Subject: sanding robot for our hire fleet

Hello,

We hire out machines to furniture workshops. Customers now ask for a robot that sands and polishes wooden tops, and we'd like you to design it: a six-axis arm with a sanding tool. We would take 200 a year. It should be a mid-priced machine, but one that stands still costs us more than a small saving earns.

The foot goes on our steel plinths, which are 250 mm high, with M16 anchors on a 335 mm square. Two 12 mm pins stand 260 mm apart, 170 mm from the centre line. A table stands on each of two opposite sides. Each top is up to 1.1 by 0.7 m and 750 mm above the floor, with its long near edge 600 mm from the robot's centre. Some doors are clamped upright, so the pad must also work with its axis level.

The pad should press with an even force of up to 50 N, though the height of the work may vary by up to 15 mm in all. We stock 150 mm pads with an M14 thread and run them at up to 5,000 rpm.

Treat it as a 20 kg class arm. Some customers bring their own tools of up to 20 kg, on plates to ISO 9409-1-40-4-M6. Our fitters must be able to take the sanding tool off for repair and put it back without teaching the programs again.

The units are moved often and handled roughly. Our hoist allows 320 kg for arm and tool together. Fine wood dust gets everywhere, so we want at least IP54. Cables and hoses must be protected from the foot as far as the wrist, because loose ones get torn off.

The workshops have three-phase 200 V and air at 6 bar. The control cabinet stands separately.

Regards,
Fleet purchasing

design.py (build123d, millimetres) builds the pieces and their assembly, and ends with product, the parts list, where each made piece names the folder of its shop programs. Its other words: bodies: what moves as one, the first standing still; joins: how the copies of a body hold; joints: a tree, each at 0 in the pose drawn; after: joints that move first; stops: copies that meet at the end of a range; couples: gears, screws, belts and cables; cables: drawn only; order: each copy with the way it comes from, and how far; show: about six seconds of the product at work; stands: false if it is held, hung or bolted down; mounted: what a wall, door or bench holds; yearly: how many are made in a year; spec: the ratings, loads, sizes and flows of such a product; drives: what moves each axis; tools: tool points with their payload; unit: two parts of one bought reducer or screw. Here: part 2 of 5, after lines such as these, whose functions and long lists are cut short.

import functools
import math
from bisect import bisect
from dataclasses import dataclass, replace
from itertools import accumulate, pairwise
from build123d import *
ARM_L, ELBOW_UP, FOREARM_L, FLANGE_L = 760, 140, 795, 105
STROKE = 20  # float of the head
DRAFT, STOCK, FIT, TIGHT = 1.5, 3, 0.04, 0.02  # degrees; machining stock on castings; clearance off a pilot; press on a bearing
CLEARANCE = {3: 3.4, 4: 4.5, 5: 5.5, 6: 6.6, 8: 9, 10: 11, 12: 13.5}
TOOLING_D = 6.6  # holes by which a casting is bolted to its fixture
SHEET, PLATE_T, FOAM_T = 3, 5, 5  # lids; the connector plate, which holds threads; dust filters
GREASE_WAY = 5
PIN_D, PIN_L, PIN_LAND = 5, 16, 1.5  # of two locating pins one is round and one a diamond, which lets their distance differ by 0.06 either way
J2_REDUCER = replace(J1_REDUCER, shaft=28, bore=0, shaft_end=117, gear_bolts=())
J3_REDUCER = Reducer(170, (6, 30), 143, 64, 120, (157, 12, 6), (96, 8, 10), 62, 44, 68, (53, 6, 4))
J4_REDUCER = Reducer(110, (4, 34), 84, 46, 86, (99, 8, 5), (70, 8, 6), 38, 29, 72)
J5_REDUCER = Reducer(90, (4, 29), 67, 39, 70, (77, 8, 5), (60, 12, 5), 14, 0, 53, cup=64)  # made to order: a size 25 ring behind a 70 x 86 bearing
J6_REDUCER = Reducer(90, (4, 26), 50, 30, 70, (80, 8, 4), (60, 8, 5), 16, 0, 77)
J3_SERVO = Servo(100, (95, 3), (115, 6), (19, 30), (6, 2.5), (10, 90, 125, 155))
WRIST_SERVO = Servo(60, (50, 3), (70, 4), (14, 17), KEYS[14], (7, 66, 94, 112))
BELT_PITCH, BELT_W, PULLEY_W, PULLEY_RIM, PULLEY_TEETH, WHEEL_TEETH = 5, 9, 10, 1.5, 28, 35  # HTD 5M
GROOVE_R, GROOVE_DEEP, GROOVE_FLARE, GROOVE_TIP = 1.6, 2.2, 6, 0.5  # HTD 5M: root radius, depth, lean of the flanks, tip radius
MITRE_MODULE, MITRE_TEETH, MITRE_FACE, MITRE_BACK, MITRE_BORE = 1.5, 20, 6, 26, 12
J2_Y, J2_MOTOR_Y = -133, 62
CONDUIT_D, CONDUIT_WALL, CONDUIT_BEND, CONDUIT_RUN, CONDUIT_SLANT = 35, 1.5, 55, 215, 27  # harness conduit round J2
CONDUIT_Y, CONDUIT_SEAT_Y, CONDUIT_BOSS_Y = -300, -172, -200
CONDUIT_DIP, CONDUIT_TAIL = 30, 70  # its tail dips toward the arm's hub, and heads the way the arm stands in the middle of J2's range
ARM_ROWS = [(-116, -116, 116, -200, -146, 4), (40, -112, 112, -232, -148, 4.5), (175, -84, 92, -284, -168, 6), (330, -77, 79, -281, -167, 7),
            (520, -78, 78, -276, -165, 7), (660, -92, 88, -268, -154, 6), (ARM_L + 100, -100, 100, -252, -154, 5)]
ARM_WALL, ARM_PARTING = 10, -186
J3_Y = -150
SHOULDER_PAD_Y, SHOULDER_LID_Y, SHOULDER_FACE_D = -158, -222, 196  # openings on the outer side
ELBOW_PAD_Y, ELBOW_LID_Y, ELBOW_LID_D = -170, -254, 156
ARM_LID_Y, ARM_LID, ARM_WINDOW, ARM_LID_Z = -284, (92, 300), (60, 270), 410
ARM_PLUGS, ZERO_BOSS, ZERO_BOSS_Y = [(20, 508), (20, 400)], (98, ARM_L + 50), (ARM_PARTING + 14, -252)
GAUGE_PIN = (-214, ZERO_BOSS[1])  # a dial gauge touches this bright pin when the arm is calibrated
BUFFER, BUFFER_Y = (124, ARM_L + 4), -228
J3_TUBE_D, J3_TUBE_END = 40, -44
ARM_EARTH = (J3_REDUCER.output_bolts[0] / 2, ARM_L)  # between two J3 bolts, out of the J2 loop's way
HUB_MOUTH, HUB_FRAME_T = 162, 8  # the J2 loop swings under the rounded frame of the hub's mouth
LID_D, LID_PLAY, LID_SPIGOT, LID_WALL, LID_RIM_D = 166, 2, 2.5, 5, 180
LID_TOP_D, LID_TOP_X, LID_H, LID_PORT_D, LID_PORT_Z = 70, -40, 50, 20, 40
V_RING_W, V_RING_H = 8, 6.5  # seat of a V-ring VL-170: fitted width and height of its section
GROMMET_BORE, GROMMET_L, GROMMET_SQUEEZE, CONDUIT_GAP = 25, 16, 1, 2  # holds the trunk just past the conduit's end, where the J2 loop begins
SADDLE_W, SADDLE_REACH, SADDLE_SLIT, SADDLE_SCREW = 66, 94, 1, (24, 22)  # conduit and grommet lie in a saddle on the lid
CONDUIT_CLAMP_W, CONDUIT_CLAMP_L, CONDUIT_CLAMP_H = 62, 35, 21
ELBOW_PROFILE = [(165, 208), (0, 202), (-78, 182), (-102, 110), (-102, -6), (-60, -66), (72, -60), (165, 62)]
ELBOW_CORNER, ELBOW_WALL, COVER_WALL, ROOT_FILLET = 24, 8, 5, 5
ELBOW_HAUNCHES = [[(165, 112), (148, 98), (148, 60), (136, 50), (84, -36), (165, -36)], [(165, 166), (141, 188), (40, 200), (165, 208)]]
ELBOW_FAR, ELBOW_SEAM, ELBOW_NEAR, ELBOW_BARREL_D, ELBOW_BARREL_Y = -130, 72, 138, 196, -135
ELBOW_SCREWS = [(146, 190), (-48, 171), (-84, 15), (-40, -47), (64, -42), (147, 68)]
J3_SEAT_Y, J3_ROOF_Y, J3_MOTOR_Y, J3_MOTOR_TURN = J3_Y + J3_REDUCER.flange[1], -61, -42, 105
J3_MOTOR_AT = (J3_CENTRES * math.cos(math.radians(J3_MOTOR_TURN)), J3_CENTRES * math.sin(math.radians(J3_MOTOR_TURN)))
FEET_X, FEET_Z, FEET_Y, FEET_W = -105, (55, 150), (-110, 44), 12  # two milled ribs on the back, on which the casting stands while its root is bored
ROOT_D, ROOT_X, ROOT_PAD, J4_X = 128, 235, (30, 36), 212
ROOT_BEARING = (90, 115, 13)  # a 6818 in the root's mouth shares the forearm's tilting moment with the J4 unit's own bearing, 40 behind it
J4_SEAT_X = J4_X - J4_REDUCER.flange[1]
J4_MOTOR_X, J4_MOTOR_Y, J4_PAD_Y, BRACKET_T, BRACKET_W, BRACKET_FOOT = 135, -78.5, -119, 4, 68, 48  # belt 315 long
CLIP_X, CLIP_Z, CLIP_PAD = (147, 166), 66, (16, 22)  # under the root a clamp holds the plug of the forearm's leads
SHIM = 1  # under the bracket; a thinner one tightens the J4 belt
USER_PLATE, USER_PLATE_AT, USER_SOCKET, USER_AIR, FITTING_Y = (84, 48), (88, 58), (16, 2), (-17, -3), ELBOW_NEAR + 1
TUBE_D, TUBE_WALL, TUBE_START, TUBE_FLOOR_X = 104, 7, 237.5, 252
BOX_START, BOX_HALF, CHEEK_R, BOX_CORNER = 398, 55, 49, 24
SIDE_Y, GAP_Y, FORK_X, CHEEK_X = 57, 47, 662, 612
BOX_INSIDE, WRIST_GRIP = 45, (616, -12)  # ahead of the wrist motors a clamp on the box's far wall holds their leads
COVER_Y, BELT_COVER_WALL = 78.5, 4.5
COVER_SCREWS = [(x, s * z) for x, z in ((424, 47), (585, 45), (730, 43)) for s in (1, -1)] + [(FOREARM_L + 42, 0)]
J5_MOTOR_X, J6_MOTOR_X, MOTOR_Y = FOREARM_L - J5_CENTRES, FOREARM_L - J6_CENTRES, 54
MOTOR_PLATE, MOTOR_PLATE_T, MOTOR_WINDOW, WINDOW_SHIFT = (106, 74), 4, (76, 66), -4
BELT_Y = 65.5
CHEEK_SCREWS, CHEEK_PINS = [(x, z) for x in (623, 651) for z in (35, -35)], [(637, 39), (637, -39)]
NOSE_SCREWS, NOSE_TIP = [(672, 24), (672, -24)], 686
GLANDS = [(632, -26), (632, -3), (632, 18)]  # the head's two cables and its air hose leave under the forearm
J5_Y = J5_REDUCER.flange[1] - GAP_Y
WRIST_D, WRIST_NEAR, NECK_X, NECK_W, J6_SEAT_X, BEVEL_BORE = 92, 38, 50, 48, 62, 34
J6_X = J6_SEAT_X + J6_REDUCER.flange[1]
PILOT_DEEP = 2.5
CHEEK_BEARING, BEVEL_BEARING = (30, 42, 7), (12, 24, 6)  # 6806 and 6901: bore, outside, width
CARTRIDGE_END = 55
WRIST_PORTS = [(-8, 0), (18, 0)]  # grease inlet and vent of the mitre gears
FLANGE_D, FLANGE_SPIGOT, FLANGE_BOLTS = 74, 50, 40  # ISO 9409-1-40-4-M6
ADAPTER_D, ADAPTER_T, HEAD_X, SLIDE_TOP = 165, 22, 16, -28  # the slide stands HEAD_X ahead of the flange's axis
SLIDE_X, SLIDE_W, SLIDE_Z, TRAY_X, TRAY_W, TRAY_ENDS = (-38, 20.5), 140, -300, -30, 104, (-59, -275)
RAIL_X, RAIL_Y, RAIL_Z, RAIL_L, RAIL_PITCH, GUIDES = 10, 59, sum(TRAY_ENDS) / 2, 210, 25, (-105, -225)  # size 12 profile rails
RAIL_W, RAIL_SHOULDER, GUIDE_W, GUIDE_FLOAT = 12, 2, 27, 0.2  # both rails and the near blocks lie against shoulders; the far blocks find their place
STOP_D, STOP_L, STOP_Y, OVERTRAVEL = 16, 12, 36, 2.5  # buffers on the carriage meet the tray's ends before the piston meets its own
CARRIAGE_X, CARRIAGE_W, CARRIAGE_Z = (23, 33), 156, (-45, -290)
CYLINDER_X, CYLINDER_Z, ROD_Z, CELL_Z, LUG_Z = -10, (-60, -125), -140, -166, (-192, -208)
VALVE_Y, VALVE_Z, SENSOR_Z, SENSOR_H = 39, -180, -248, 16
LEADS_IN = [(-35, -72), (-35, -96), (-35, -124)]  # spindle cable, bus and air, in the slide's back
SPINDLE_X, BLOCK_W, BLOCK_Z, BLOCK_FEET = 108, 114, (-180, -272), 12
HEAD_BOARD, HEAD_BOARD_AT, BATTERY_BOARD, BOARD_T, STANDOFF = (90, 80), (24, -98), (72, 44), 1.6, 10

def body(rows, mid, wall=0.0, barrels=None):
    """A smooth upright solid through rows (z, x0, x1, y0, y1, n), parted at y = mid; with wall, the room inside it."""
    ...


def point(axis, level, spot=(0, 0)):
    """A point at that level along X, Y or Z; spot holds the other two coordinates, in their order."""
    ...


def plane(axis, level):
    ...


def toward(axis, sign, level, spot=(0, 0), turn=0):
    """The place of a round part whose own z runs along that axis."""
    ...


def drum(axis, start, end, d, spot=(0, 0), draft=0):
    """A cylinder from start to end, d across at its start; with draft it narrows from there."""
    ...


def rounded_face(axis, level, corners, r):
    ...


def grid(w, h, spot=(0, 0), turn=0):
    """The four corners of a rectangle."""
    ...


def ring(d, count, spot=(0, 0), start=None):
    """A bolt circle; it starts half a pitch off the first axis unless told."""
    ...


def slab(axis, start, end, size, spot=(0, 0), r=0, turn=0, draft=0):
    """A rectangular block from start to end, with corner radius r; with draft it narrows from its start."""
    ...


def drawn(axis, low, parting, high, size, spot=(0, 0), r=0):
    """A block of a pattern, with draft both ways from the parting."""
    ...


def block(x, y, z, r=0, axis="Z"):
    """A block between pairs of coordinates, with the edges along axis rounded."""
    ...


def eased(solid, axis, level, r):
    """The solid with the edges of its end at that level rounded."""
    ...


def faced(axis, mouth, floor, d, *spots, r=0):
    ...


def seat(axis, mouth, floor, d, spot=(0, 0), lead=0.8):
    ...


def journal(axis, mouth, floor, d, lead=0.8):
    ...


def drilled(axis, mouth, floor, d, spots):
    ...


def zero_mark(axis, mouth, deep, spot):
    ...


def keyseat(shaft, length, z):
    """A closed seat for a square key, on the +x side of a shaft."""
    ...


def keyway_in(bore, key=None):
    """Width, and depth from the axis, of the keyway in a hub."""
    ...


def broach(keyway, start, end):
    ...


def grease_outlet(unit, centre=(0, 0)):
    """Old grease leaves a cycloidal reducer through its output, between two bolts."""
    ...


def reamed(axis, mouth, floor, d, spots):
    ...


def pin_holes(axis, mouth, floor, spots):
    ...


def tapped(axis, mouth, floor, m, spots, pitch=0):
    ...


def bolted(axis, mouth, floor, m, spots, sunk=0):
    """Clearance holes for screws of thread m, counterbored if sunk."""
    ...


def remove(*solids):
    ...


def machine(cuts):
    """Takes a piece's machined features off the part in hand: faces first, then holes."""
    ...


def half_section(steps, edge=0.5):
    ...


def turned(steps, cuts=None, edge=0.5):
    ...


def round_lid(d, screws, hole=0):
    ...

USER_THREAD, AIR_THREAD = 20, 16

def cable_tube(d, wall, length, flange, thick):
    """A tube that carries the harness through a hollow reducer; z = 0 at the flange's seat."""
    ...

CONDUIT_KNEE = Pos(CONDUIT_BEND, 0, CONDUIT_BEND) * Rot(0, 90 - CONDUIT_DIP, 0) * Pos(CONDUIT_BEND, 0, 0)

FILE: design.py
def make_conduit():
    """A hook of tube in the XZ plane: its foot on the z axis, the crown of its bend at z = 0."""
    foot, knee, tip = (0, 0, CONDUIT_SEAT_Y - CONDUIT_Y), CONDUIT_KNEE.position, (CONDUIT_KNEE * Pos(0, 0, CONDUIT_TAIL)).position
    with BuildPart() as part:
        with BuildLine() as path:
            leg = Line(foot, (0, 0, CONDUIT_BEND))
            TangentArc(leg @ 1, knee, tangent=leg % 1)
            Line(knee, tip)
        with BuildSketch(Plane(foot)):
            Circle(CONDUIT_D / 2)
            Circle(CONDUIT_D / 2 - CONDUIT_WALL, mode=Mode.SUBTRACT)
        sweep(path=path.line)
    return part.part


# ---------------------------------------------------------------- Lower arm
ELBOW_AXIS, ARM_LID_AT = (0, ARM_L), (0, ARM_LID_Z)
ELBOW_LID_BOLTS, J3_TUBE_BOLTS = ring(141, 6), ring(56, 4)
ARM_LID_BOLTS = [(x, z) for x in (-37, 37) for z in (-132, -44, 44, 132)]
ARM_CUTS = {
    "J2 face": faced("Y", J2_Y + 8, J2_Y + 4, 240),
    "J2 pilot": seat("Y", J2_Y + 4, J2_Y, J2_REDUCER.output),
    "J3 face": faced("Y", J3_Y + 8, J3_Y + 4, 166, ELBOW_AXIS),
    "J3 pilot": seat("Y", J3_Y + 4, J3_Y, J3_REDUCER.output, ELBOW_AXIS),
    "shoulder lid seat": faced("Y", -268, SHOULDER_LID_Y, SHOULDER_FACE_D + 6),  # the V-ring's track: left bare, and greased
    "shoulder lid pilot": seat("Y", SHOULDER_LID_Y, SHOULDER_LID_Y + HUB_FRAME_T / 2, LID_D + LID_PLAY),
    "J2 bolt seat": faced("Y", SHOULDER_PAD_Y - STOCK - 1, SHOULDER_PAD_Y, 152),
    "elbow lid seat": faced("Y", -270, ELBOW_LID_Y, ELBOW_LID_D + 6, ELBOW_AXIS),
    "J3 bolt seat": faced("Y", ELBOW_PAD_Y - STOCK - 1, ELBOW_PAD_Y, 118, ELBOW_AXIS),
    "tube seat": seat("Y", ELBOW_PAD_Y, J3_Y + 8, J3_TUBE_D, ELBOW_AXIS),
    "arm lid seat": faced("Y", ARM_LID_Y - STOCK - 1, ARM_LID_Y, (ARM_LID[0] + 12, ARM_LID[1] + 12), ARM_LID_AT, r=20),
    "buffer seat": faced("Y", BUFFER_Y - 30, BUFFER_Y, 44, BUFFER),
    "J2 bolts": bolted("Y", SHOULDER_PAD_Y, J2_Y + 5, 12, ring(*J2_REDUCER.output_bolts[:2])),
    "J3 bolts": bolted("Y", ELBOW_PAD_Y, J3_Y + 5, 10, ring(*J3_REDUCER.output_bolts[:2], ELBOW_AXIS)),
    "tube screws": tapped("Y", ELBOW_PAD_Y, ELBOW_PAD_Y + 10, 4, [(x, ARM_L + z) for x, z in J3_TUBE_BOLTS]),
    "elbow lid screws": tapped("Y", ELBOW_LID_Y, ELBOW_LID_Y + 11, 5, [(x, ARM_L + z) for x, z in ELBOW_LID_BOLTS]),
    "arm lid screws": tapped("Y", ARM_LID_Y, ARM_LID_Y + 11, 5, [(x, ARM_LID_Z + z) for x, z in ARM_LID_BOLTS]),
    "buffer stud": tapped("Y", BUFFER_Y, BUFFER_Y + 16, 8, [BUFFER]),
    "tooling": replace(drilled("Y", -163, -182, TOOLING_D, ARM_PLUGS), head=(14, 4.5)),
    "hub tooling": drilled("Y", J2_Y - 6, SHOULDER_PAD_Y + 4, TOOLING_D, [(26, 0), (-26, 0)]),
    "boss tooling": drilled("Y", ZERO_BOSS_Y[0], ZERO_BOSS_Y[1] - 1, TOOLING_D, [ZERO_BOSS]),
    "gauge pin": reamed("X", ZERO_BOSS[0] + 17, ZERO_BOSS[0] + 8, 10, [GAUGE_PIN]),
    "J2 grease outlet": tapped("Y", SHOULDER_PAD_Y, SHOULDER_PAD_Y + 10, 8, grease_outlet(J2_REDUCER)),
    "J2 grease way": drilled("Y", SHOULDER_PAD_Y, J2_Y + 1, GREASE_WAY, grease_outlet(J2_REDUCER)),
    "J3 grease outlet": tapped("Y", ELBOW_PAD_Y, ELBOW_PAD_Y + 10, 8, grease_outlet(J3_REDUCER, ELBOW_AXIS)),
    "J3 grease way": drilled("Y", ELBOW_PAD_Y, J3_Y + 1, GREASE_WAY, grease_outlet(J3_REDUCER, ELBOW_AXIS)),
    "earth stud": tapped("Y", ELBOW_PAD_Y, ELBOW_PAD_Y + 11, 5, [ARM_EARTH]),
    "J2 mark": zero_mark("X", -110, 4, (J2_Y - 3, 0)),
    "J3 mark": zero_mark("Y", J3_Y - 3, -4.5, (0, ARM_L - 106)),
}


@functools.cache
def arm_outside():
    with BuildPart() as part:
        add(body(ARM_ROWS, ARM_PARTING, barrels=(ARM_ROWS[0][2], ARM_ROWS[-1][2])))
        add(drum("Y", ARM_PARTING, J2_Y + 4 + STOCK, 222, draft=2))
        remove(drum("Y", J2_Y + 10, J2_Y - 6, 92, draft=5))
        add(drum("Y", ARM_PARTING, J3_Y + 4 + STOCK, 158, ELBOW_AXIS, 2))
        add(drum("Y", ARM_PARTING, SHOULDER_LID_Y - STOCK, SHOULDER_FACE_D + 4, draft=1.5))
        add(drum("Y", ARM_PARTING, ELBOW_LID_Y - STOCK, ELBOW_LID_D + 6, ELBOW_AXIS, 1.5))
        add(slab("Y", -250, ARM_LID_Y - STOCK, (ARM_LID[0] + 6, ARM_LID[1] + 6), ARM_LID_AT, 20, draft=2))
        for end in (BUFFER_Y - STOCK, ARM_PARTING + 14):
            add(slab("Y", ARM_PARTING, end, (70, 42), (BUFFER[0] - 15, BUFFER[1]), 18, draft=1.5))
        add([eased(drum("Y", ARM_PARTING, end, 34, ZERO_BOSS, 1.5), "Y", end, 4) for end in ZERO_BOSS_Y[::-1]])
    return part.part


def arm_prints():
    return [drum("Y", SHOULDER_PAD_Y - STOCK - 1, -290, HUB_MOUTH, draft=0.5), drum("Y", -220, -300, 125, ELBOW_AXIS, 0.5),
            slab("Y", -240, -315, ARM_WINDOW, ARM_LID_AT, 20, draft=0.5), drum("Y", -180, -120, J3_TUBE_D - 2 * STOCK, ELBOW_AXIS),
            drum("Y", SHOULDER_LID_Y - STOCK, -290, SHOULDER_FACE_D, draft=0.5), drum("Y", ELBOW_LID_Y - STOCK, -300, ELBOW_LID_D, ELBOW_AXIS, 0.5)]


@functools.cache
def arm_core():
    inside, outside = HUB_MOUTH - 2, SHOULDER_FACE_D + 24
    frame = turned([(inside, -HUB_FRAME_T, 3), (outside, -HUB_FRAME_T, HUB_FRAME_T), (outside, 68), (inside, 68)])
    with BuildPart() as part:
        add(body(ARM_ROWS, ARM_PARTING, ARM_WALL, (ARM_ROWS[0][2], ARM_ROWS[-1][2])))
        remove(toward("Y", -1, SHOULDER_LID_Y) * frame, drum("Y", ELBOW_LID_Y + 16, -290, ELBOW_LID_D + 14, ELBOW_AXIS))
        remove(slab("Y", ARM_LID_Y + 16, -300, ARM_LID, ARM_LID_AT, 20))
        remove(drum("Y", SHOULDER_PAD_Y - STOCK, -120, 148), drum("Y", ELBOW_PAD_Y - STOCK, -120, 114, ELBOW_AXIS))
        add(drum("Y", -170, SHOULDER_PAD_Y + 6, 92, draft=5))
        add(arm_prints())
    return max(part.solids(), key=lambda s: s.volume)


def make_lower_arm():
    with BuildPart() as part:
        add(arm_outside())
        remove(arm_core())
        machine(ARM_CUTS)
    return part.part


ELBOW_LID_SCREWS, ARM_LID_SCREWS = (bolted("Z", SHEET, 0, 5, s) for s in (ELBOW_LID_BOLTS, ARM_LID_BOLTS))
CLAMP_SCREWS = bolted("Z", SHEET, 0, 5, [(0, -90)])  # one clamp parts the J2 loop from the length that J3 twists
# The shoulder lid has z outward from the arm's face, and x along the conduit's heading.
# Its saddle has z from the grommet's inner face back along the conduit, and x across the slit toward the clamp.
SADDLE = (Pos(-CONDUIT_RUN, 0, SHOULDER_LID_Y - CONDUIT_Y) * Rot(180, 0, 0) * CONDUIT_KNEE
          * Pos(0, 0, CONDUIT_TAIL + CONDUIT_GAP + GROMMET_L) * Rot(180, 0, 0))
SADDLE_BOLTS = [(s * SADDLE_SCREW[0], SADDLE_SCREW[1]) for s in (1, -1)]
LID_FOOT, LID_PARTING, LID_DECK = -LID_SPIGOT - STOCK, V_RING_W - STOCK, V_RING_W + LID_WALL
LID_PORT = (0, J2_REDUCER.output_bolts[0] / 2)  # with the arm in line with the conduit, the J2 grease outlet stands under this plugged port
SHOULDER_LID_CUTS = {
    "spigot end": faced("Z", LID_FOOT - 1, -LID_SPIGOT, LID_RIM_D),
    "V-ring seat": journal("Z", -LID_SPIGOT, V_RING_W, LID_D),
    "port face": faced("Z", LID_PORT_Z + STOCK + 1, LID_PORT_Z, LID_PORT_D + 16, LID_PORT),
    "port": drilled("Z", LID_PORT_Z, V_RING_W, LID_PORT_D, [LID_PORT]),
}
SADDLE_CUTS = {
    "clamp face": faced("X", 32, -SADDLE_SLIT / 2, (120, 50), (0, 25)),
    "conduit seat": seat("Z", 44, 0, CONDUIT_D, lead=0),
    "throat": seat("Z", 0, -LID_WALL - 2, CONDUIT_D - 4, lead=0),
    "clamp screws": tapped("X", -SADDLE_SLIT / 2, -SADDLE_SLIT / 2 - 10, 5, SADDLE_BOLTS),
}
CONDUIT_CLAMP_SCREWS = bolted("X", SADDLE_SLIT / 2 + CONDUIT_CLAMP_H, 0, 5, SADDLE_BOLTS)


def lid_dome(inset, back):
    """A leaning cone on the lid's rim, cut off square to the conduit so far back along the saddle; with inset, the room inside it."""
    with BuildPart() as part:
        with BuildSketch(Plane.XY.offset(LID_DECK - inset)):
            Circle(LID_D / 2 - inset)
        with BuildSketch(Plane((LID_TOP_X, 0, LID_H - inset))):
            Circle(LID_TOP_D / 2 - inset)
        loft()
        split(bisect_by=Plane(SADDLE).offset(back), keep=Keep.BOTTOM)
    return part.part


@functools.cache
def shoulder_lid_outside():
    dome = lid_dome(0, STOCK)
    with BuildPart() as part:
        add(slab("Z", LID_PARTING, LID_H + STOCK, (SADDLE_REACH, SADDLE_W), (-SADDLE_REACH, 0), draft=DRAFT))
        add(drum("Z", LID_PARTING, LID_H + STOCK, 2 * SADDLE_REACH, draft=DRAFT), mode=Mode.INTERSECT)
        split(bisect_by=Plane(SADDLE * toward("X", 1, STOCK - SADDLE_SLIT / 2)), keep=Keep.BOTTOM)
        add([dome, eased(drum("Z", LID_PARTING, LID_DECK, LID_RIM_D, draft=DRAFT), "Z", LID_DECK, 2)])
        add(drum("Z", LID_PARTING, LID_FOOT, LID_D + 2 * STOCK, draft=DRAFT))
        add(drum("Z", LID_DECK, LID_PORT_Z + STOCK, LID_PORT_D + 12, LID_PORT, DRAFT))
    return part.part


def shoulder_lid_prints():
    return [drum("Z", V_RING_W, LID_FOOT - 25, LID_D - 2 * LID_WALL, draft=DRAFT)]


@functools.cache
def shoulder_lid_core():
    room = lid_dome(LID_WALL, -LID_WALL)
    with BuildPart() as part:
        add([room, *shoulder_lid_prints()])
    return part.part


def make_shoulder_lid():
    with BuildPart() as part:
        add(shoulder_lid_outside())
        remove(shoulder_lid_core())
        machine(SHOULDER_LID_CUTS)
        for cut in SADDLE_CUTS.values():
            remove(*[SADDLE * solid for solid in cut.solids()])
    return part.part


def make_conduit_clamp():
    with BuildPart() as part:
        with BuildSketch() as profile:
            with Locations(((SADDLE_SLIT + CONDUIT_CLAMP_H) / 2, 0)):
                Rectangle(CONDUIT_CLAMP_H, CONDUIT_CLAMP_W)
            fillet(profile.vertices().group_by(Axis.X)[-1], 2)
            Circle(CONDUIT_D / 2, mode=Mode.SUBTRACT)
        extrude(amount=CONDUIT_CLAMP_L)
        remove(*CONDUIT_CLAMP_SCREWS.solids())
    return part.part


def make_elbow_lid():
    return round_lid(ELBOW_LID_D, ELBOW_LID_SCREWS)


def make_arm_lid():
    with BuildPart() as part:
        with BuildSketch():
            RectangleRounded(*ARM_LID, 18)
        extrude(amount=SHEET)
        remove(*ARM_LID_SCREWS.solids(), *CLAMP_SCREWS.solids())
    return part.part


J3_TUBE = cable_tube(J3_TUBE_D, 2.5, J3_TUBE_END - ELBOW_PAD_Y, 68, 4)
J3_TUBE_CUTS = {"screws": bolted("Z", -4, 1, 4, J3_TUBE_BOLTS)}


def make_j3_cable_tube():
    return turned(J3_TUBE, J3_TUBE_CUTS)


# ---------------------------------------------------------------- Elbow
J4_AXIS, J4_PAD = (0, ELBOW_UP), (J4_MOTOR_X - 25, ELBOW_UP)
BRACKET_BOLTS = grid(22, 44, J4_PAD)
J3_MOTOR_BOLTS = ring(J3_SERVO.bolts[0], 4, J3_MOTOR_AT, J3_MOTOR_TURN + 45)
ELBOW_CUTS = {
    "cover seat": faced("Y", ELBOW_SEAM + STOCK + 1, ELBOW_SEAM, (280, 290), (32, 70)),
    "J3 motor seat": faced("Y", J3_MOTOR_Y + STOCK + 1, J3_MOTOR_Y, 138, J3_MOTOR_AT),
    "J3 motor pilot": seat("Y", J3_MOTOR_Y, J3_MOTOR_Y - 10, J3_SERVO.spigot[0], J3_MOTOR_AT),
    "bracket seat": faced("Y", J4_PAD_Y + STOCK + 1, J4_PAD_Y, (48, 64), J4_PAD, r=9),
    "J3 reducer seat": seat("Y", ELBOW_BARREL_Y, J3_SEAT_Y, J3_REDUCER.d + 4),
    "J3 reducer pilot": seat("Y", J3_SEAT_Y, J3_SEAT_Y + 20, J3_REDUCER.spigot),
    "seal face": faced("Y", J3_ROOF_Y - STOCK - 1, J3_ROOF_Y, 66),
    "seal seat": seat("Y", J3_ROOF_Y, J3_ROOF_Y + 7, 52),
    "feet": faced("X", FEET_X - 2 * STOCK, FEET_X, (300, 300), (0, sum(FEET_Z) / 2)),
    "root face": faced("X", ROOT_X + STOCK + 1, ROOT_X, ROOT_D + 8, J4_AXIS),
    "root bearing seat": seat("X", ROOT_X, ROOT_X - ROOT_BEARING[2] - 0.5, ROOT_BEARING[1] + TIGHT, J4_AXIS),  # the ring slides; the unit locates the forearm
    "J4 unit seat": seat("X", ROOT_X - ROOT_BEARING[2] - 0.5, J4_SEAT_X, J4_REDUCER.d + 2, J4_AXIS, 0),
    "J4 unit pilot": seat("X", J4_SEAT_X, J4_SEAT_X - 15, J4_REDUCER.spigot, J4_AXIS),
    "cover screws": tapped("Y", ELBOW_SEAM, ELBOW_SEAM - 13, 5, ELBOW_SCREWS),
    "J3 motor bolts": tapped("Y", J3_MOTOR_Y, J3_MOTOR_Y - 12, 6, J3_MOTOR_BOLTS),
    "J3 reducer bolts": tapped("Y", J3_SEAT_Y, J3_SEAT_Y + 15, 6, ring(*J3_REDUCER.case_bolts[:2])),
    "J4 unit bolts": tapped("X", J4_SEAT_X, J4_SEAT_X - 16, 5, ring(*J4_REDUCER.case_bolts[:2], J4_AXIS)),
    "bracket screws": bolted("Y", ELBOW_FAR - 1, J4_PAD_Y + 4, 4, BRACKET_BOLTS, 5),
    "grease ports": tapped("Y", J3_ROOF_Y + 12, J3_ROOF_Y - 2, 8, ring(90, 5, start=250)[:2]),
    "clamp screw": bolted("X", CLIP_X[1], CLIP_X[0] - 1, 5, [(0, CLIP_Z)]),
    "side tooling": drilled("Y", ELBOW_FAR, ELBOW_FAR + 10, TOOLING_D, [(56, 174), (-14, 170), (128, 66)]),
    "rear tooling": drilled("X", -100, -76, TOOLING_D, [(y, 122) for y in (26, 0, -26)]),
    "J3 mark": zero_mark("Z", -ELBOW_BARREL_D / 2, 3.5, (0, ELBOW_BARREL_Y + 7)),
    "J4 mark": zero_mark("Z", ELBOW_UP - ROOT_D / 2 - 1, 3, (ROOT_X - 18, 0)),
}


def casing(start, end, inset_start, inset_end):
    """The elbow's side profile from one y to another, set in by so much at each."""
    wires = []
    for y, inset in ((start, inset_start), (end, inset_end)):
        corners = [Vector(c) for c in ELBOW_PROFILE]
        inward = [(b - a).normalized().rotate(Axis.Z, 90) for a, b in zip(corners, corners[1:] + corners[:1])]
        moved = [c + (m + n) * (inset / (1 + m.dot(n))) for c, m, n in zip(corners, inward[-1:] + inward, inward)]
        wires.append(rounded_face("Y", y, [(p.X, p.Y) for p in moved], ELBOW_CORNER - inset).outer_wire())
    return Solid.make_loft(wires, ruled=True)


def screw_columns(start, end):
    """Bosses for the cover's screws, each run into the nearest wall."""
    wall = rounded_face("Y", start, ELBOW_PROFILE, ELBOW_CORNER).outer_wire()
    for spot in ELBOW_SCREWS:
        here = point("Y", start, spot)
        out = (wall.closest_points(Vertex(here))[0] - here).normalized()
        yield slab("Y", start, end, (40, 18), (spot[0] + 11 * out.X, spot[1] + 11 * out.Z), 8.5, math.degrees(math.atan2(out.Z, out.X)))


def clamp_pad():
    return drawn("Y", -CLIP_PAD[0] / 2, 0, CLIP_PAD[0] / 2, (CLIP_X[1] - CLIP_X[0], CLIP_PAD[1]), (sum(CLIP_X) / 2, CLIP_Z + 3), 2)


@functools.cache
def elbow_outside():
    with BuildPart() as part:
        add(eased(casing(0, ELBOW_FAR, 0, 2.8), "Y", ELBOW_FAR, 10))
        add(casing(0, ELBOW_SEAM + STOCK, 0, 1.5))
        add(drum("Y", -96, ELBOW_BARREL_Y, ELBOW_BARREL_D, draft=1.2))
        add(eased(drum("Y", -100, -72, 168), "Y", -72, 10))
        add(drum("X", 150, ROOT_X + STOCK, ROOT_D + 2, J4_AXIS, 0.7))
        fillet(part.edges(Select.NEW), ROOT_FILLET)
        add(clamp_pad())
        add([drawn("Y", FEET_Y[0], 0, FEET_Y[1], (32, FEET_W), (FEET_X + 11.5, z), 2) for z in FEET_Z])
        long, wide = ROOT_PAD
        add(drawn("Y", -wide / 2, 0, wide / 2, (long, 8), (ROOT_X - 1 - long / 2, ELBOW_UP + ROOT_D / 2), 2))  # a pad on top of the root
    return part.part


def elbow_prints():
    return [casing(ELBOW_SEAM + STOCK, ELBOW_SEAM + 45, ELBOW_WALL + 1.5, ELBOW_WALL + 3),
            drum("Y", J3_SEAT_Y - STOCK, ELBOW_BARREL_Y - 40, J3_REDUCER.d + 4 - 2 * STOCK, draft=0.5),
            drum("X", J4_SEAT_X + STOCK, ROOT_X + 40, J4_REDUCER.d + 2 - 2 * STOCK, J4_AXIS)]

@functools.cache
def elbow_core():
    with BuildPart() as part:
        add(eased(casing(0, ELBOW_FAR + ELBOW_WALL - 1, ELBOW_WALL, ELBOW_WALL + 2.5), "Y", ELBOW_FAR + ELBOW_WALL - 1, 5))
        add(casing(0, ELBOW_SEAM + STOCK, ELBOW_WALL, ELBOW_WALL + 1.5))
        remove(*screw_columns(ELBOW_SEAM - 22, ELBOW_SEAM + STOCK))
        for haunch in ELBOW_HAUNCHES:
            extrude(rounded_face("Y", ELBOW_FAR, haunch, 0), ELBOW_SEAM + STOCK - ELBOW_FAR, dir=(0, 1, 0), mode=Mode.SUBTRACT)
        remove(drum("Y", -140, -98, ELBOW_BARREL_D - 8), drum("Y", -140, -74, 165), drum("Y", -140, J3_ROOF_Y + 12, 128))  # the J3 gear case
        remove(drum("Y", -98, -60, 108, J3_MOTOR_AT), slab("Y", -62, J3_MOTOR_Y + STOCK, (100, 100), J3_MOTOR_AT, 12, J3_MOTOR_TURN))
        remove(slab("Y", -140, J4_PAD_Y + STOCK, (44, 60), J4_PAD, 10), clamp_pad())
        add([drum("Y", J3_SEAT_Y - 10, -100, J3_REDUCER.spigot - 2 * STOCK), drum("Y", J3_SEAT_Y + 18, -83, J3_REDUCER.spigot + 4)])
        add(drum("Y", -90, J3_ROOF_Y + 1, 110) - drum("Y", J3_ROOF_Y - STOCK, -50, 62))
        add([drum("Y", -90, -30, J3_TUBE_D + 4), drum("Y", -90, -30, J3_SERVO.spigot[0] - 2 * STOCK, J3_MOTOR_AT)])
        add(drum("X", 150, J4_SEAT_X + 10, J4_REDUCER.spigot - 2 * STOCK, J4_AXIS))
        add(elbow_prints())
    return max(part.solids(), key=lambda s: s.volume)


def make_elbow_housing():
    with BuildPart() as part:
        add(elbow_outside())
        remove(elbow_core())
        machine(ELBOW_CUTS)
    return part.part


USER_BOLTS = (USER_PLATE[0] - 10, USER_PLATE[1] - 10)
ELBOW_COVER_CUTS = {
    "rim": faced("Y", ELBOW_SEAM - STOCK - 1, ELBOW_SEAM, (280, 290), (32, 70)),
    "fitting seat": faced("Y", FITTING_Y + STOCK + 1, FITTING_Y, (USER_PLATE[0] + 14, USER_PLATE[1] + 14), USER_PLATE_AT, r=12),
    "fitting window": faced("Y", FITTING_Y, ELBOW_NEAR - COVER_WALL - 6, (68, 36), USER_PLATE_AT, r=16),
    "screws": bolted("Y", ELBOW_NEAR + 1, ELBOW_SEAM - 1, 5, ELBOW_SCREWS, 27),
    "plate screws": tapped("Y", FITTING_Y, FITTING_Y - 9, 3, grid(*USER_BOLTS, USER_PLATE_AT)),
}


@functools.cache
def elbow_cover_outside():
    with BuildPart() as part:
        add(eased(casing(ELBOW_SEAM - STOCK, ELBOW_NEAR, 1.4, 4), "Y", ELBOW_NEAR, 15))
        add(slab("Y", ELBOW_NEAR - 4, FITTING_Y + STOCK, (USER_PLATE[0] + 3, USER_PLATE[1] + 3), USER_PLATE_AT, 7, draft=5))
    return part.part


def elbow_cover_prints():
    return [casing(ELBOW_SEAM - STOCK, ELBOW_SEAM - 30, 1.4 + COVER_WALL, 2.4 + COVER_WALL)]


@functools.cache
def elbow_cover_core():
    with BuildPart() as part:
        add(eased(casing(ELBOW_SEAM - STOCK, ELBOW_NEAR - COVER_WALL, 1.4 + COVER_WALL, 4 + COVER_WALL), "Y", ELBOW_NEAR - COVER_WALL, 10))
        remove(*screw_columns(ELBOW_SEAM - STOCK, ELBOW_NEAR))
        add(elbow_cover_prints())
    return part.part


def make_elbow_cover():
    with BuildPart() as part:
        add(elbow_cover_outside())
        remove(elbow_cover_core())
        machine(ELBOW_COVER_CUTS)
    return part.part


USER_PLATE_CUTS = {"screws": bolted("Z", SHEET, 0, 3, grid(*USER_BOLTS)), "user socket": drilled("Z", SHEET, 0, USER_THREAD + 0.4, [USER_SOCKET]),
                   "air outlet": drilled("Z", SHEET, 0, AIR_THREAD + 0.4, [USER_AIR])}


def make_user_plate():
    with BuildPart() as part:
        with BuildSketch():
            RectangleRounded(*USER_PLATE, 5)
        extrude(amount=SHEET)
        machine(USER_PLATE_CUTS)
    return part.part


# The bracket's upright lies in z = 0 to BRACKET_T round the motor's axis; its foot runs toward -z.
BRACKET_DROP, BRACKET_TOP = J4_MOTOR_Y - J4_PAD_Y - SHIM, 34
MOTOR_TAPS = tapped("Z", MOTOR_PLATE_T, -2, 4, ring(WRIST_SERVO.bolts[0], 4))
BRACKET_CUTS = {"motor screws": MOTOR_TAPS,
                "foot screws": tapped("X", -BRACKET_DROP, BRACKET_T + 2 - BRACKET_DROP, 4, [(z - ELBOW_UP, x - J4_MOTOR_X) for x, z in BRACKET_BOLTS])}


def make_j4_motor_bracket():
    middle = BRACKET_T / 2 - BRACKET_DROP
    with BuildPart() as part:
        with BuildSketch(Plane.XZ):
            with BuildLine():
                FilletPolyline((BRACKET_TOP, BRACKET_T / 2), (middle, BRACKET_T / 2), (middle, BRACKET_T - BRACKET_FOOT), radius=1.5 * BRACKET_T)
            trace(line_width=BRACKET_T)
        extrude(amount=BRACKET_W / 2, both=True)
        remove(drum("Z", -1, BRACKET_T + 1, WRIST_SERVO.spigot[0] + 0.4))
        machine(BRACKET_CUTS)
    return part.part


def make_j4_belt_shim():
    with BuildPart() as part:
        with BuildSketch():
            RectangleRounded(34, 58, 4)
            with Locations(*[(x - J4_PAD[0], z - J4_PAD[1]) for x, z in BRACKET_BOLTS]):
                Circle(CLEARANCE[4] / 2, mode=Mode.SUBTRACT)
        extrude(amount=SHIM)
    return part.part


# ---------------------------------------------------------------- Belt drives
def pulley_d(teeth):
    return round(teeth * BELT_PITCH / math.pi - 1.14, 2)


def pulley_blank(teeth, bore):
    d = pulley_d(teeth)
    return [(bore, -PULLEY_RIM), (d + 6, -PULLEY_RIM, -0.3), (d + 6, 0, -0.3), (d, 0), (d, PULLEY_W, -0.3), (bore, PULLEY_W)]


def pulley_cuts(teeth, bore):
    return {"set screw": tapped("X", pulley_d(teeth) / 2 + 1, bore / 2 - 2, 4, [(0, PULLEY_W / 2)])}


def groove_side(teeth, off=0.0):
    """One side of the groove on +x, so far off the metal: its root, the two ends of its flank, and the end of its tip radius."""
    rim, flank = pulley_d(teeth) / 2, Vector(1, 0).rotate(Axis.Z, GROOVE_FLARE)
    centre, across = Vector(rim - GROOVE_DEEP + GROOVE_R, 0), flank.rotate(Axis.Z, 90)
    foot = centre + across * (GROOVE_R + GROOVE_TIP)
    tip = across * foot.dot(across) + flank * math.sqrt((rim - GROOVE_TIP + 0.02) ** 2 - foot.dot(across) ** 2)
    return [centre - Vector(GROOVE_R - off, 0), centre + across * (GROOVE_R - off), tip - across * (GROOVE_TIP + off), tip + tip.normalized() * (GROOVE_TIP + off)]


def belt_groove(teeth):
    root, low, high, top = groove_side(teeth)
    with BuildSketch() as sketch:
        with BuildLine():
            RadiusArc(root, low, GROOVE_R)
            Line(low, high)
            RadiusArc(high, top, -GROOVE_TIP)
            Polyline(top, (top.X + 1, top.Y), (top.X + 1, 0))
            mirror(about=Plane.XZ)
        make_face()
    return sketch.sketch.face()


def pulley(teeth, bore):
    groove = Solid.extrude(belt_groove(teeth), (0, 0, PULLEY_W))
    with BuildPart() as part:
        revolve(half_section(pulley_blank(teeth, bore)), Axis.Z)
        remove(*[groove.rotate(Axis.Z, k * 360 / teeth) for k in range(teeth)])
        broach(keyway_in(bore), -PULLEY_RIM, PULLEY_W)
        machine(pulley_cuts(teeth, bore))
    return part.part


def make_pulley():
    return pulley(PULLEY_TEETH, WRIST_SERVO.shaft[0])


def make_j4_pulley():
    return pulley(WHEEL_TEETH, J4_REDUCER.shaft)


def make_j5_pulley():
    return pulley(WHEEL_TEETH, J5_REDUCER.shaft)


def make_belt(centres, teeth=PULLEY_TEETH):
    """A toothed belt from the motor's pulley at the origin to the driven one on +x; its teeth are left off."""
    with BuildPart() as part:
        for grow, mode in ((1.7, Mode.ADD), (0, Mode.SUBTRACT)):
            small, large = pulley_d(PULLEY_TEETH) / 2 + grow, pulley_d(teeth) / 2 + grow
            lean = math.asin((large - small) / centres)
            a, b = Vector(-small * math.sin(lean), small * math.cos(lean)), Vector(centres - large * math.sin(lean), large * math.cos(lean))
            with BuildSketch():
                with BuildLine():
                    Line(a, b)
                    ThreePointArc(b, (centres + large, 0), (b.X, -b.Y))
                    Line((b.X, -b.Y), (a.X, -a.Y))
                    ThreePointArc((a.X, -a.Y), (-small, 0), a)
                make_face()
            extrude(amount=BELT_W / 2, both=True, mode=mode)
    return part.part


# ---------------------------------------------------------------- Forearm
WRIST_AXIS = (FOREARM_L, 0)
WINDOWS = [(x + WINDOW_SHIFT, 0) for x in (J6_MOTOR_X, J5_MOTOR_X)]
PLATE_PITCH = (MOTOR_PLATE[0] - 14, MOTOR_PLATE[1] - 16)
FOREARM_REAR, FORK_HOLE, TUBE_LIP = J4_X - PILOT_DEEP, 52, (56, 2)  # the cable tube's lip is caught between forearm and reducer
SIDE_FACE, SIDE_AT = (FOREARM_L + CHEEK_R - BOX_START + 8, 2 * BOX_HALF + 8), ((FOREARM_L + CHEEK_R + BOX_START) / 2, 0)
FOREARM_CUTS = {
    "far side": faced("Y", -SIDE_Y - STOCK - 1, -SIDE_Y, SIDE_FACE, SIDE_AT),
    "J5 plate seat": faced("Y", -SIDE_Y, -MOTOR_Y, (MOTOR_PLATE[0] + 4, MOTOR_PLATE[1] + 1), WINDOWS[1], r=8),
    "near side": faced("Y", SIDE_Y + STOCK + 1, SIDE_Y, SIDE_FACE, SIDE_AT),
    "J6 plate seat": faced("Y", SIDE_Y, MOTOR_Y, (MOTOR_PLATE[0] + 4, MOTOR_PLATE[1] + 1), WINDOWS[0], r=8),
    "cheek seat": faced("Y", SIDE_Y, GAP_Y, (80, 140), (CHEEK_X + 39.5, 0)),
    "fork": faced("Y", GAP_Y, -GAP_Y, (200, 140), (FORK_X + 100, 0)),
    "J5 unit pilot": seat("Y", -GAP_Y, -SIDE_Y - 4, J5_REDUCER.spigot, WRIST_AXIS, 0.5),
    "rear face": faced("X", FOREARM_REAR - STOCK - 2, FOREARM_REAR, TUBE_D + 8),
    "bearing shoulder": journal("X", FOREARM_REAR, TUBE_START, ROOT_BEARING[0] + 6, 0),
    "bearing journal": journal("X", FOREARM_REAR, ROOT_X, ROOT_BEARING[0] + TIGHT),
    "J4 pilot": seat("X", FOREARM_REAR, J4_X, J4_REDUCER.output, lead=0.5),
    "tube seat": seat("X", J4_X, TUBE_FLOOR_X + 5, FORK_HOLE, lead=0),
    "tube lip": seat("X", J4_X, J4_X + TUBE_LIP[1], TUBE_LIP[0] + 0.3, lead=0.5),
    "bolt seat": faced("X", TUBE_FLOOR_X + 5, TUBE_FLOOR_X, 84),  # back-faced through the tube seat
    "J4 bolts": bolted("X", FOREARM_REAR, TUBE_FLOOR_X + 5, 6, ring(*J4_REDUCER.output_bolts[:2])),
    "J5 unit screws": bolted("Y", -SIDE_Y, 4 - GAP_Y, J5_REDUCER.case_bolts[2], ring(*J5_REDUCER.case_bolts[:2], WRIST_AXIS)),
    "J5 plate screws": tapped("Y", -MOTOR_Y, -43, 4, grid(*PLATE_PITCH, WINDOWS[1])),
    "J6 plate screws": tapped("Y", MOTOR_Y, 43, 4, grid(*PLATE_PITCH, WINDOWS[0])),
    "far cover screws": tapped("Y", -SIDE_Y, 1.5 - GAP_Y, 4, COVER_SCREWS),
    "near cover screws": tapped("Y", SIDE_Y, GAP_Y - 1.5, 4, COVER_SCREWS[:4]),
    "cheek screws": tapped("Y", GAP_Y, GAP_Y - 12, 6, CHEEK_SCREWS),
    **pin_holes("Y", GAP_Y, GAP_Y - 9, CHEEK_PINS),
    "nose screws": bolted("Y", -SIDE_Y, 4 - GAP_Y, 3, NOSE_SCREWS),
    "clamp screw": bolted("Y", -SIDE_Y, 2 - BOX_INSIDE, 5, [WRIST_GRIP]),
    "large gland": replace(tapped("Z", -54, -41, 16, GLANDS[:1], 1.5), head=(24, 3)),
    "small glands": replace(tapped("Z", -54, -41, 12, GLANDS[1:], 1.5), head=(20, 3)),
    "J4 mark": zero_mark("Z", -TUBE_D / 2, 3, (TUBE_START + 6, 0)),
}


def side_profile(y, inset=0.0):
    """The outline of the forearm's box and cheeks, seen from the side."""
    with BuildSketch(plane("Y", y)) as sketch:
        with BuildLine():
            half, r = BOX_HALF - inset, CHEEK_R - inset
            FilletPolyline((FOREARM_L, r), (BOX_START + inset, half), (BOX_START + inset, -half), (FOREARM_L, -r), radius=BOX_CORNER - inset)
            ThreePointArc((FOREARM_L, -r), (FOREARM_L + r, 0), (FOREARM_L, r))
        make_face()
    return sketch.sketch.face()


def side_body(start, end, inset_start, inset_end):
    return Solid.make_loft([side_profile(start, inset_start).outer_wire(), side_profile(end, inset_end).outer_wire()], ruled=True)


@functools.cache
def forearm_outside():
    with BuildPart() as part:
        add([side_body(0, s * (SIDE_Y + STOCK), -1.2, 0) for s in (1, -1)])
        for start, d in ((TUBE_START, TUBE_D), (FOREARM_REAR, ROOT_BEARING[0] + 2 * STOCK + 2)):
            add(drum("X", start - 10, BOX_START + 24, d) & drawn("Y", -60, 0, 60, (300, 120), (start - STOCK - 0.4 + 150, 0)))
    return part.part


def forearm_prints():
    return [drawn("Y", STOCK - GAP_Y, 0, 75, (210, 146), (FORK_X + 2 + 105, 0)), drum("X", FOREARM_REAR - 25, 270, FORK_HOLE - 2 * STOCK),
            *[drawn("Y", -85, 0, 85, (MOTOR_WINDOW[0] + 2, MOTOR_WINDOW[1] + 2), spot, 6) for spot in WINDOWS],
            slab("Y", 20, 75, (60, 53), (CHEEK_X + 32, 0), 5, draft=1.2)]


@functools.cache
def forearm_core():
    with BuildPart() as part:
        add(side_body(-BOX_INSIDE, BOX_INSIDE, 6, 6) & block((400, FORK_X + 10), (-BOX_INSIDE, BOX_INSIDE), (-60, 60), 7, "X"))
        remove(block((CHEEK_X - 4, 700), (29, 60), (-60, 60)))
        add(block((CHEEK_X - 10, FORK_X + 10), (20, BOX_INSIDE), (-26, 26)))
        add(drum("X", TUBE_FLOOR_X + STOCK, BOX_START + 30, TUBE_D - 2 * TUBE_WALL - 2))
        add(forearm_prints())
    return part.part


def make_forearm():
    with BuildPart() as part:
        add(forearm_outside())
        remove(forearm_core())
        machine(FOREARM_CUTS)
    return part.part


LIP_Z = -14
J4_TUBE_END = LIP_Z - J4_REDUCER.shaft_end - 4
J4_TUBE = [(23, 0, 1.5), (FORK_HOLE - 0.2, 0), (FORK_HOLE - 0.2, LIP_Z + TUBE_LIP[1]), (TUBE_LIP[0], LIP_Z + TUBE_LIP[1]), (TUBE_LIP[0], LIP_Z),
           (27, LIP_Z), (27, J4_TUBE_END), (23, J4_TUBE_END)]


def make_j4_cable_tube():
    return turned(J4_TUBE)


CHEEK_CUTS = {
    "bearing seat": seat("Y", GAP_Y, GAP_Y + CHEEK_BEARING[2], CHEEK_BEARING[1] - TIGHT, WRIST_AXIS, 0.5),
    "shaft way": seat("Y", GAP_Y + CHEEK_BEARING[2], SIDE_Y + 1, CHEEK_BEARING[1] - 3, WRIST_AXIS, 0),
    "screws": bolted("Y", SIDE_Y, GAP_Y - 1, 6, CHEEK_SCREWS),
    "pins": reamed("Y", GAP_Y, SIDE_Y + 1, PIN_D, CHEEK_PINS),
    "nose screws": bolted("Y", SIDE_Y, GAP_Y - 1, 3, NOSE_SCREWS),
    "cover screws": tapped("Y", GAP_Y, SIDE_Y + 2, 4, COVER_SCREWS[4:]),
    "J5 mark": zero_mark("Z", -CHEEK_R - 0.5, 2, (FOREARM_L, (GAP_Y + SIDE_Y) / 2)),
}


def make_cheek():
    with BuildPart() as part:
        extrude(side_profile(GAP_Y), SIDE_Y - GAP_Y, dir=(0, 1, 0))
        split(bisect_by=plane("X", CHEEK_X))
        machine(CHEEK_CUTS)
    return part.part


NOSE_CUTS = {"pocket": faced("X", FORK_X, NOSE_TIP - 4, (60, 46), r=9),
             **{f"{side} screws": tapped("Y", s * GAP_Y, s * (GAP_Y - 9), 3, NOSE_SCREWS) for side, s in (("near", 1), ("far", -1))}}


def make_fork_nose():
    """Closes the forearm between the cheeks."""
    with BuildPart() as part:
        with BuildSketch(plane("Y", 0)):
            with BuildLine():
                FilletPolyline((FORK_X + 2, 51), (NOSE_TIP, 30), (NOSE_TIP, -30), (FORK_X + 2, -51), radius=24)
                Polyline((FORK_X + 2, -51), (FORK_X, -51), (FORK_X, 51), (FORK_X + 2, 51))
            make_face()
        extrude(amount=GAP_Y, both=True)
        machine(NOSE_CUTS)
    return part.part


MOTOR_PLATE_SLOTS = grid(*PLATE_PITCH, (WINDOW_SHIFT, 0))


def make_motor_plate():
    with BuildPart() as part:
        with BuildSketch():
            with Locations((WINDOW_SHIFT, 0)):
                RectangleRounded(*MOTOR_PLATE, 9)
            Circle(WRIST_SERVO.spigot[0] / 2 + 0.2, mode=Mode.SUBTRACT)
            with Locations(*MOTOR_PLATE_SLOTS):
                SlotOverall(7.5, CLEARANCE[4], mode=Mode.SUBTRACT)  # for tensioning the belt
        extrude(amount=MOTOR_PLATE_T)
        remove(*MOTOR_TAPS.solids())
    return part.part


BELT_COVER_CUTS = {"rim": faced("Y", SIDE_Y - STOCK - 1, SIDE_Y, SIDE_FACE, SIDE_AT),
                   "screws": bolted("Y", COVER_Y + 1, SIDE_Y - 4, 4, COVER_SCREWS, 14.5)}


@functools.cache
def belt_cover_outside():
    return eased(side_body(SIDE_Y - STOCK, COVER_Y, -0.1, 1), "Y", COVER_Y, 14)


def belt_cover_prints():
    return [side_body(SIDE_Y - STOCK, SIDE_Y - 25, BELT_COVER_WALL, BELT_COVER_WALL + 1)]


@functools.cache
def belt_cover_core():
    top = COVER_Y - BELT_COVER_WALL
    with BuildPart() as part:
        add(eased(side_body(SIDE_Y - STOCK, top, BELT_COVER_WALL, BELT_COVER_WALL + 1), "Y", top, 9.5))
        remove(*[drum("Y", SIDE_Y - STOCK, COVER_Y, 13, spot) for spot in COVER_SCREWS])
        add(belt_cover_prints())
    return part.part


def make_belt_cover():
    with BuildPart() as part:
        add(belt_cover_outside())
        remove(belt_cover_core())
        machine(BELT_COVER_CUTS)
    return part.part


# ---------------------------------------------------------------- Wrist
WRIST_FAR, CARTRIDGE_BOLTS = J5_Y - PILOT_DEEP, ring(48, 4, start=0)
WRIST_BOLTS = ring(*J5_REDUCER.output_bolts[:2])[1:-1]  # ten screws grip 350 N m; the gear way takes the place of the other two
WRIST_CUTS = {
    "J5 pilot": seat("Y", WRIST_FAR, J5_Y, J5_REDUCER.output, lead=0.5),
    "cartridge seat": seat("Y", WRIST_NEAR, WRIST_FAR - 0.5, BEVEL_BORE, lead=0.5),
    "J6 unit pilot": seat("X", J6_SEAT_X, J6_SEAT_X - 5, J6_REDUCER.spigot, lead=0.5),
    "gear way": seat("X", J6_SEAT_X - 5, 0, BEVEL_BORE - 1, lead=0),
    "J5 bolts": bolted("Y", WRIST_NEAR, WRIST_FAR - 1, 5, WRIST_BOLTS, 14),
    "cartridge screws": tapped("Y", WRIST_NEAR, WRIST_NEAR - 10, 4, CARTRIDGE_BOLTS),
    "J6 unit screws": tapped("X", J6_SEAT_X, J6_SEAT_X - 9, 4, ring(*J6_REDUCER.case_bolts[:2])),
    "grease ports": tapped("X", -WRIST_D / 2, 8 - WRIST_D / 2, 6, WRIST_PORTS),
    "grease ways": drilled("X", -WRIST_D / 2, 2 - BEVEL_BORE / 2, GREASE_WAY - 1, WRIST_PORTS),
    "J5 mark": zero_mark("Z", -WRIST_D / 2, 1.5, (0, WRIST_NEAR - 5)),
    "J6 mark": zero_mark("Z", -J6_REDUCER.d / 2, 1.5, (J6_SEAT_X - 5, 0)),
}


def make_wrist_body():
    with BuildPart() as part:
        with BuildSketch(plane("Y", WRIST_FAR)) as side:
            Circle(WRIST_D / 2)
            with Locations((NECK_X - 10, 0)):
                Rectangle(20, NECK_W)
            with Locations((NECK_X + 2, 0)):
                Rectangle(4, J6_REDUCER.d)
            fillet([v for v in side.vertices() if abs(abs(v.Y) - NECK_W / 2) < 0.01], 6.5)
        extrude(amount=WRIST_NEAR - WRIST_FAR, dir=(0, 1, 0))
        remove(drum("X", NECK_X - 7, J6_SEAT_X, 140) - drum("X", NECK_X - 7, J6_SEAT_X, J6_REDUCER.d))
        add(drum("X", NECK_X, J6_SEAT_X, J6_REDUCER.d))
        machine(WRIST_CUTS)
    return part.part


BEVEL_SEAT, JOURNAL = BEVEL_BEARING[1] - TIGHT / 2, CHEEK_BEARING[0] + TIGHT / 2
CARTRIDGE = [(BEVEL_SEAT, MITRE_BACK), (BEVEL_BORE - FIT, MITRE_BACK), (BEVEL_BORE - FIT, WRIST_NEAR), (64, WRIST_NEAR), (64, GAP_Y - 2),
             (33, GAP_Y - 2), (33, GAP_Y, -0.2), (JOURNAL, GAP_Y), (JOURNAL, CARTRIDGE_END), (BEVEL_SEAT, CARTRIDGE_END),
             (BEVEL_SEAT, CARTRIDGE_END - BEVEL_BEARING[2]), (20.5, CARTRIDGE_END - BEVEL_BEARING[2]),
             (20.5, MITRE_BACK + BEVEL_BEARING[2]), (BEVEL_SEAT, MITRE_BACK + BEVEL_BEARING[2])]
CARTRIDGE_CUTS = {"screws": bolted("Z", GAP_Y - 2, WRIST_NEAR - 1, 4, [(x, -z) for x, z in CARTRIDGE_BOLTS], 4.2)}


def make_bevel_cartridge():
    return turned(CARTRIDGE, CARTRIDGE_CUTS)


GEAR_SEAT, BEVEL_JOURNAL, PULLEY_SEAT = MITRE_BORE - 0.02, BEVEL_BEARING[0] + TIGHT / 2, WRIST_SERVO.shaft[0] - 0.02
BEVEL_START, BEVEL_END = 11, BELT_Y + PULLEY_W / 2
BEVEL_COLLAR = BELT_Y - PULLEY_W / 2 - PULLEY_RIM
BEVEL_SHAFT = [(0, BEVEL_START), (GEAR_SEAT, BEVEL_START), (GEAR_SEAT, MITRE_BACK - 1), (BEVEL_JOURNAL, MITRE_BACK), (BEVEL_JOURNAL, CARTRIDGE_END),
               (15.5, CARTRIDGE_END, -0.2), (15.5, BEVEL_COLLAR, -0.2), (PULLEY_SEAT, BEVEL_COLLAR), (PULLEY_SEAT, BEVEL_END), (0, BEVEL_END)]
BEVEL_SHAFT_CUTS = {"gear keyseat": keyseat(MITRE_BORE, 10, MITRE_BACK - 6.5), "pulley keyseat": keyseat(WRIST_SERVO.shaft[0], 8, BELT_Y - 0.5)}


def make_bevel_shaft():
    return turned(BEVEL_SHAFT, BEVEL_SHAFT_CUTS)


FLANGE_T = FLANGE_L - J6_X
FLANGE_SCREWS, FLANGE_PIN = ring(FLANGE_BOLTS, 4), [(FLANGE_BOLTS / 2, 0)]
FLANGE = [(J6_REDUCER.output, 0), (J6_REDUCER.output, -PILOT_DEEP, -0.3), (FLANGE_D, -PILOT_DEEP, -0.3), (FLANGE_D, FLANGE_T - 5, -1.5),
          (FLANGE_SPIGOT - FIT, FLANGE_T - 5), (FLANGE_SPIGOT - FIT, FLANGE_T), (25, FLANGE_T), (25, FLANGE_T - 6), (18, FLANGE_T - 6), (18, 0)]
FLANGE_CUTS = {"screws": replace(bolted("Z", FLANGE_T - 5, -PILOT_DEEP - 1, 5, ring(*J6_REDUCER.output_bolts[:2], start=0)), head=(9.5, 5.5)),
               "tool screws": tapped("Z", FLANGE_T, FLANGE_T - 12, 6, FLANGE_SCREWS),
               "tool pin": reamed("Z", FLANGE_T, FLANGE_T - PIN_L / 2, 6, FLANGE_PIN)}
FLANGE_MARK = zero_mark("X", -FLANGE_D / 2, 1.5, (0, 3))


def make_tool_flange():
    return turned(FLANGE, FLANGE_CUTS | {"J6 mark": FLANGE_MARK})


# ---------------------------------------------------------------- Constant-force head
# The whole head comes off by four screws from above and three plugs
SLIDE_BOLTS, SLIDE_PINS, ADAPTER_WEB = grid(30, 122, (CYLINDER_X - 3, 0)), [(CYLINDER_X, 54 * s) for s in (1, -1)], 15
ADAPTER = [(18, -ADAPTER_WEB), (96, -ADAPTER_WEB), (96, -ADAPTER_T), (ADAPTER_D, -ADAPTER_T, 5), (ADAPTER_D, 3, 8), (FLANGE_SPIGOT, 3), (FLANGE_SPIGOT, 0), (18, 0)]
ADAPTER_CUTS = {"flange screws": bolted("Z", -ADAPTER_WEB, 1, 6, FLANGE_SCREWS),
                "flange pin": reamed("Z", 0, -PIN_L / 2, 6, FLANGE_PIN),
                "slide screws": bolted("Z", 3, -ADAPTER_T, 6, [(x + HEAD_X, y) for x, y in SLIDE_BOLTS], 6.5),
                **pin_holes("Z", -ADAPTER_T, 9 - ADAPTER_T, [(x + HEAD_X, y) for x, y in SLIDE_PINS])}


def make_head_adapter():
    return turned(ADAPTER, ADAPTER_CUTS)


RAIL_BOLTS = [RAIL_PITCH * k for k in (-4, -1, 0, 1, 4)]
GUIDE_SPOTS = [(s * RAIL_Y, z) for s in (1, -1) for z in GUIDES]
CYLINDER_BOLTS = [(19, CYLINDER_Z[0] - 8), (-19, CYLINDER_Z[1] + 8)]
VALVE_BOLTS, SENSOR_BOLTS = [(7, 22), (-7, -22)], [(8, 14), (-8, -14)]
SIDE_PORTS = [(CYLINDER_X - 4, -100), (CYLINDER_X - 4, -136)]
TRAY = faced("X", SLIDE_X[1], TRAY_X, (TRAY_W, TRAY_ENDS[0] - TRAY_ENDS[1]), (0, sum(TRAY_ENDS) / 2), r=8.5)
SLIDE_STEPS = faced("X", SLIDE_X[1], RAIL_X + RAIL_SHOULDER, (54, TRAY.d[1]), (RAIL_Y, RAIL_Z), (-RAIL_Y, RAIL_Z), r=10.5)  # room for the guide blocks
RAIL_SEATS = faced("X", SLIDE_STEPS.floor, RAIL_X, (26, TRAY.d[1]), *[(s * (RAIL_Y + RAIL_W / 2 - 13), RAIL_Z) for s in (1, -1)], r=3)
SLIDE_CUTS = {
    "rail screws": tapped("X", RAIL_X, RAIL_X - 9, 3, [(s * RAIL_Y, RAIL_Z + z) for s in (1, -1) for z in RAIL_BOLTS]),
    "cylinder screws": tapped("X", TRAY_X, SLIDE_X[0] - 2, 5, CYLINDER_BOLTS),
    "valve screws": tapped("X", TRAY_X, SLIDE_X[0] - 2, 4, [(s * VALVE_Y + y, VALVE_Z + z) for s in (1, -1) for y, z in VALVE_BOLTS]),
    "sensor screws": tapped("X", TRAY_X, SLIDE_X[0] - 1, 3, [(y, SENSOR_Z + z) for y, z in SENSOR_BOLTS]),
    "spindle plug": tapped("X", SLIDE_X[0], TRAY_X + 3, 16, LEADS_IN[:1], 1.5),
    "small plugs": tapped("X", SLIDE_X[0], TRAY_X + 3, 12, LEADS_IN[1:], 1.5),
    "adapter screws": tapped("Z", SLIDE_TOP, SLIDE_TOP - 14, 6, SLIDE_BOLTS),
    "adapter pins": reamed("Z", SLIDE_TOP, SLIDE_TOP - 9, PIN_D, SLIDE_PINS),
    "side ports": tapped("Y", SLIDE_W / 2, TRAY_W / 2 - 2, 10, SIDE_PORTS, 1),
}


def make_slide_body():
    with BuildPart() as part:
        add(block(SLIDE_X, (-SLIDE_W / 2, SLIDE_W / 2), (SLIDE_TOP, SLIDE_Z), 6, "X"))
        machine({"tray": TRAY, "steps": SLIDE_STEPS, "rail seats": RAIL_SEATS, **SLIDE_CUTS})
    return part.part


LUG_BOLTS = [(s * 10, sum(LUG_Z) / 2) for s in (1, -1)]
BLOCK_BOLTS = grid(134, 50, (0, sum(BLOCK_Z) / 2 - 6))
HOOD_BOLTS = [(sum(CARRIAGE_X) / 2, z) for z in (-66, -168)]
HEAD_BOARD_BOLTS = grid(HEAD_BOARD[0] - 8, HEAD_BOARD[1] - 8, HEAD_BOARD_AT)
SKIRT_X = RAIL_X - 3
CHANNEL = faced("X", SKIRT_X, CARRIAGE_X[0], (2 * RAIL_Y + GUIDE_W + GUIDE_FLOAT, 272), (-GUIDE_FLOAT / 2, sum(CARRIAGE_Z) / 2))  # leaves a skirt over each rail
STOPS = [(STOP_Y, TRAY_ENDS[0] - (STROKE + STOP_D) / 2), *[(s * STOP_Y, TRAY_ENDS[1] + (STROKE + STOP_D) / 2) for s in (1, -1)]]
BLOCK_PINS = [(62, BLOCK_Z[0] - 10), (-56, BLOCK_Z[1] + 8)]
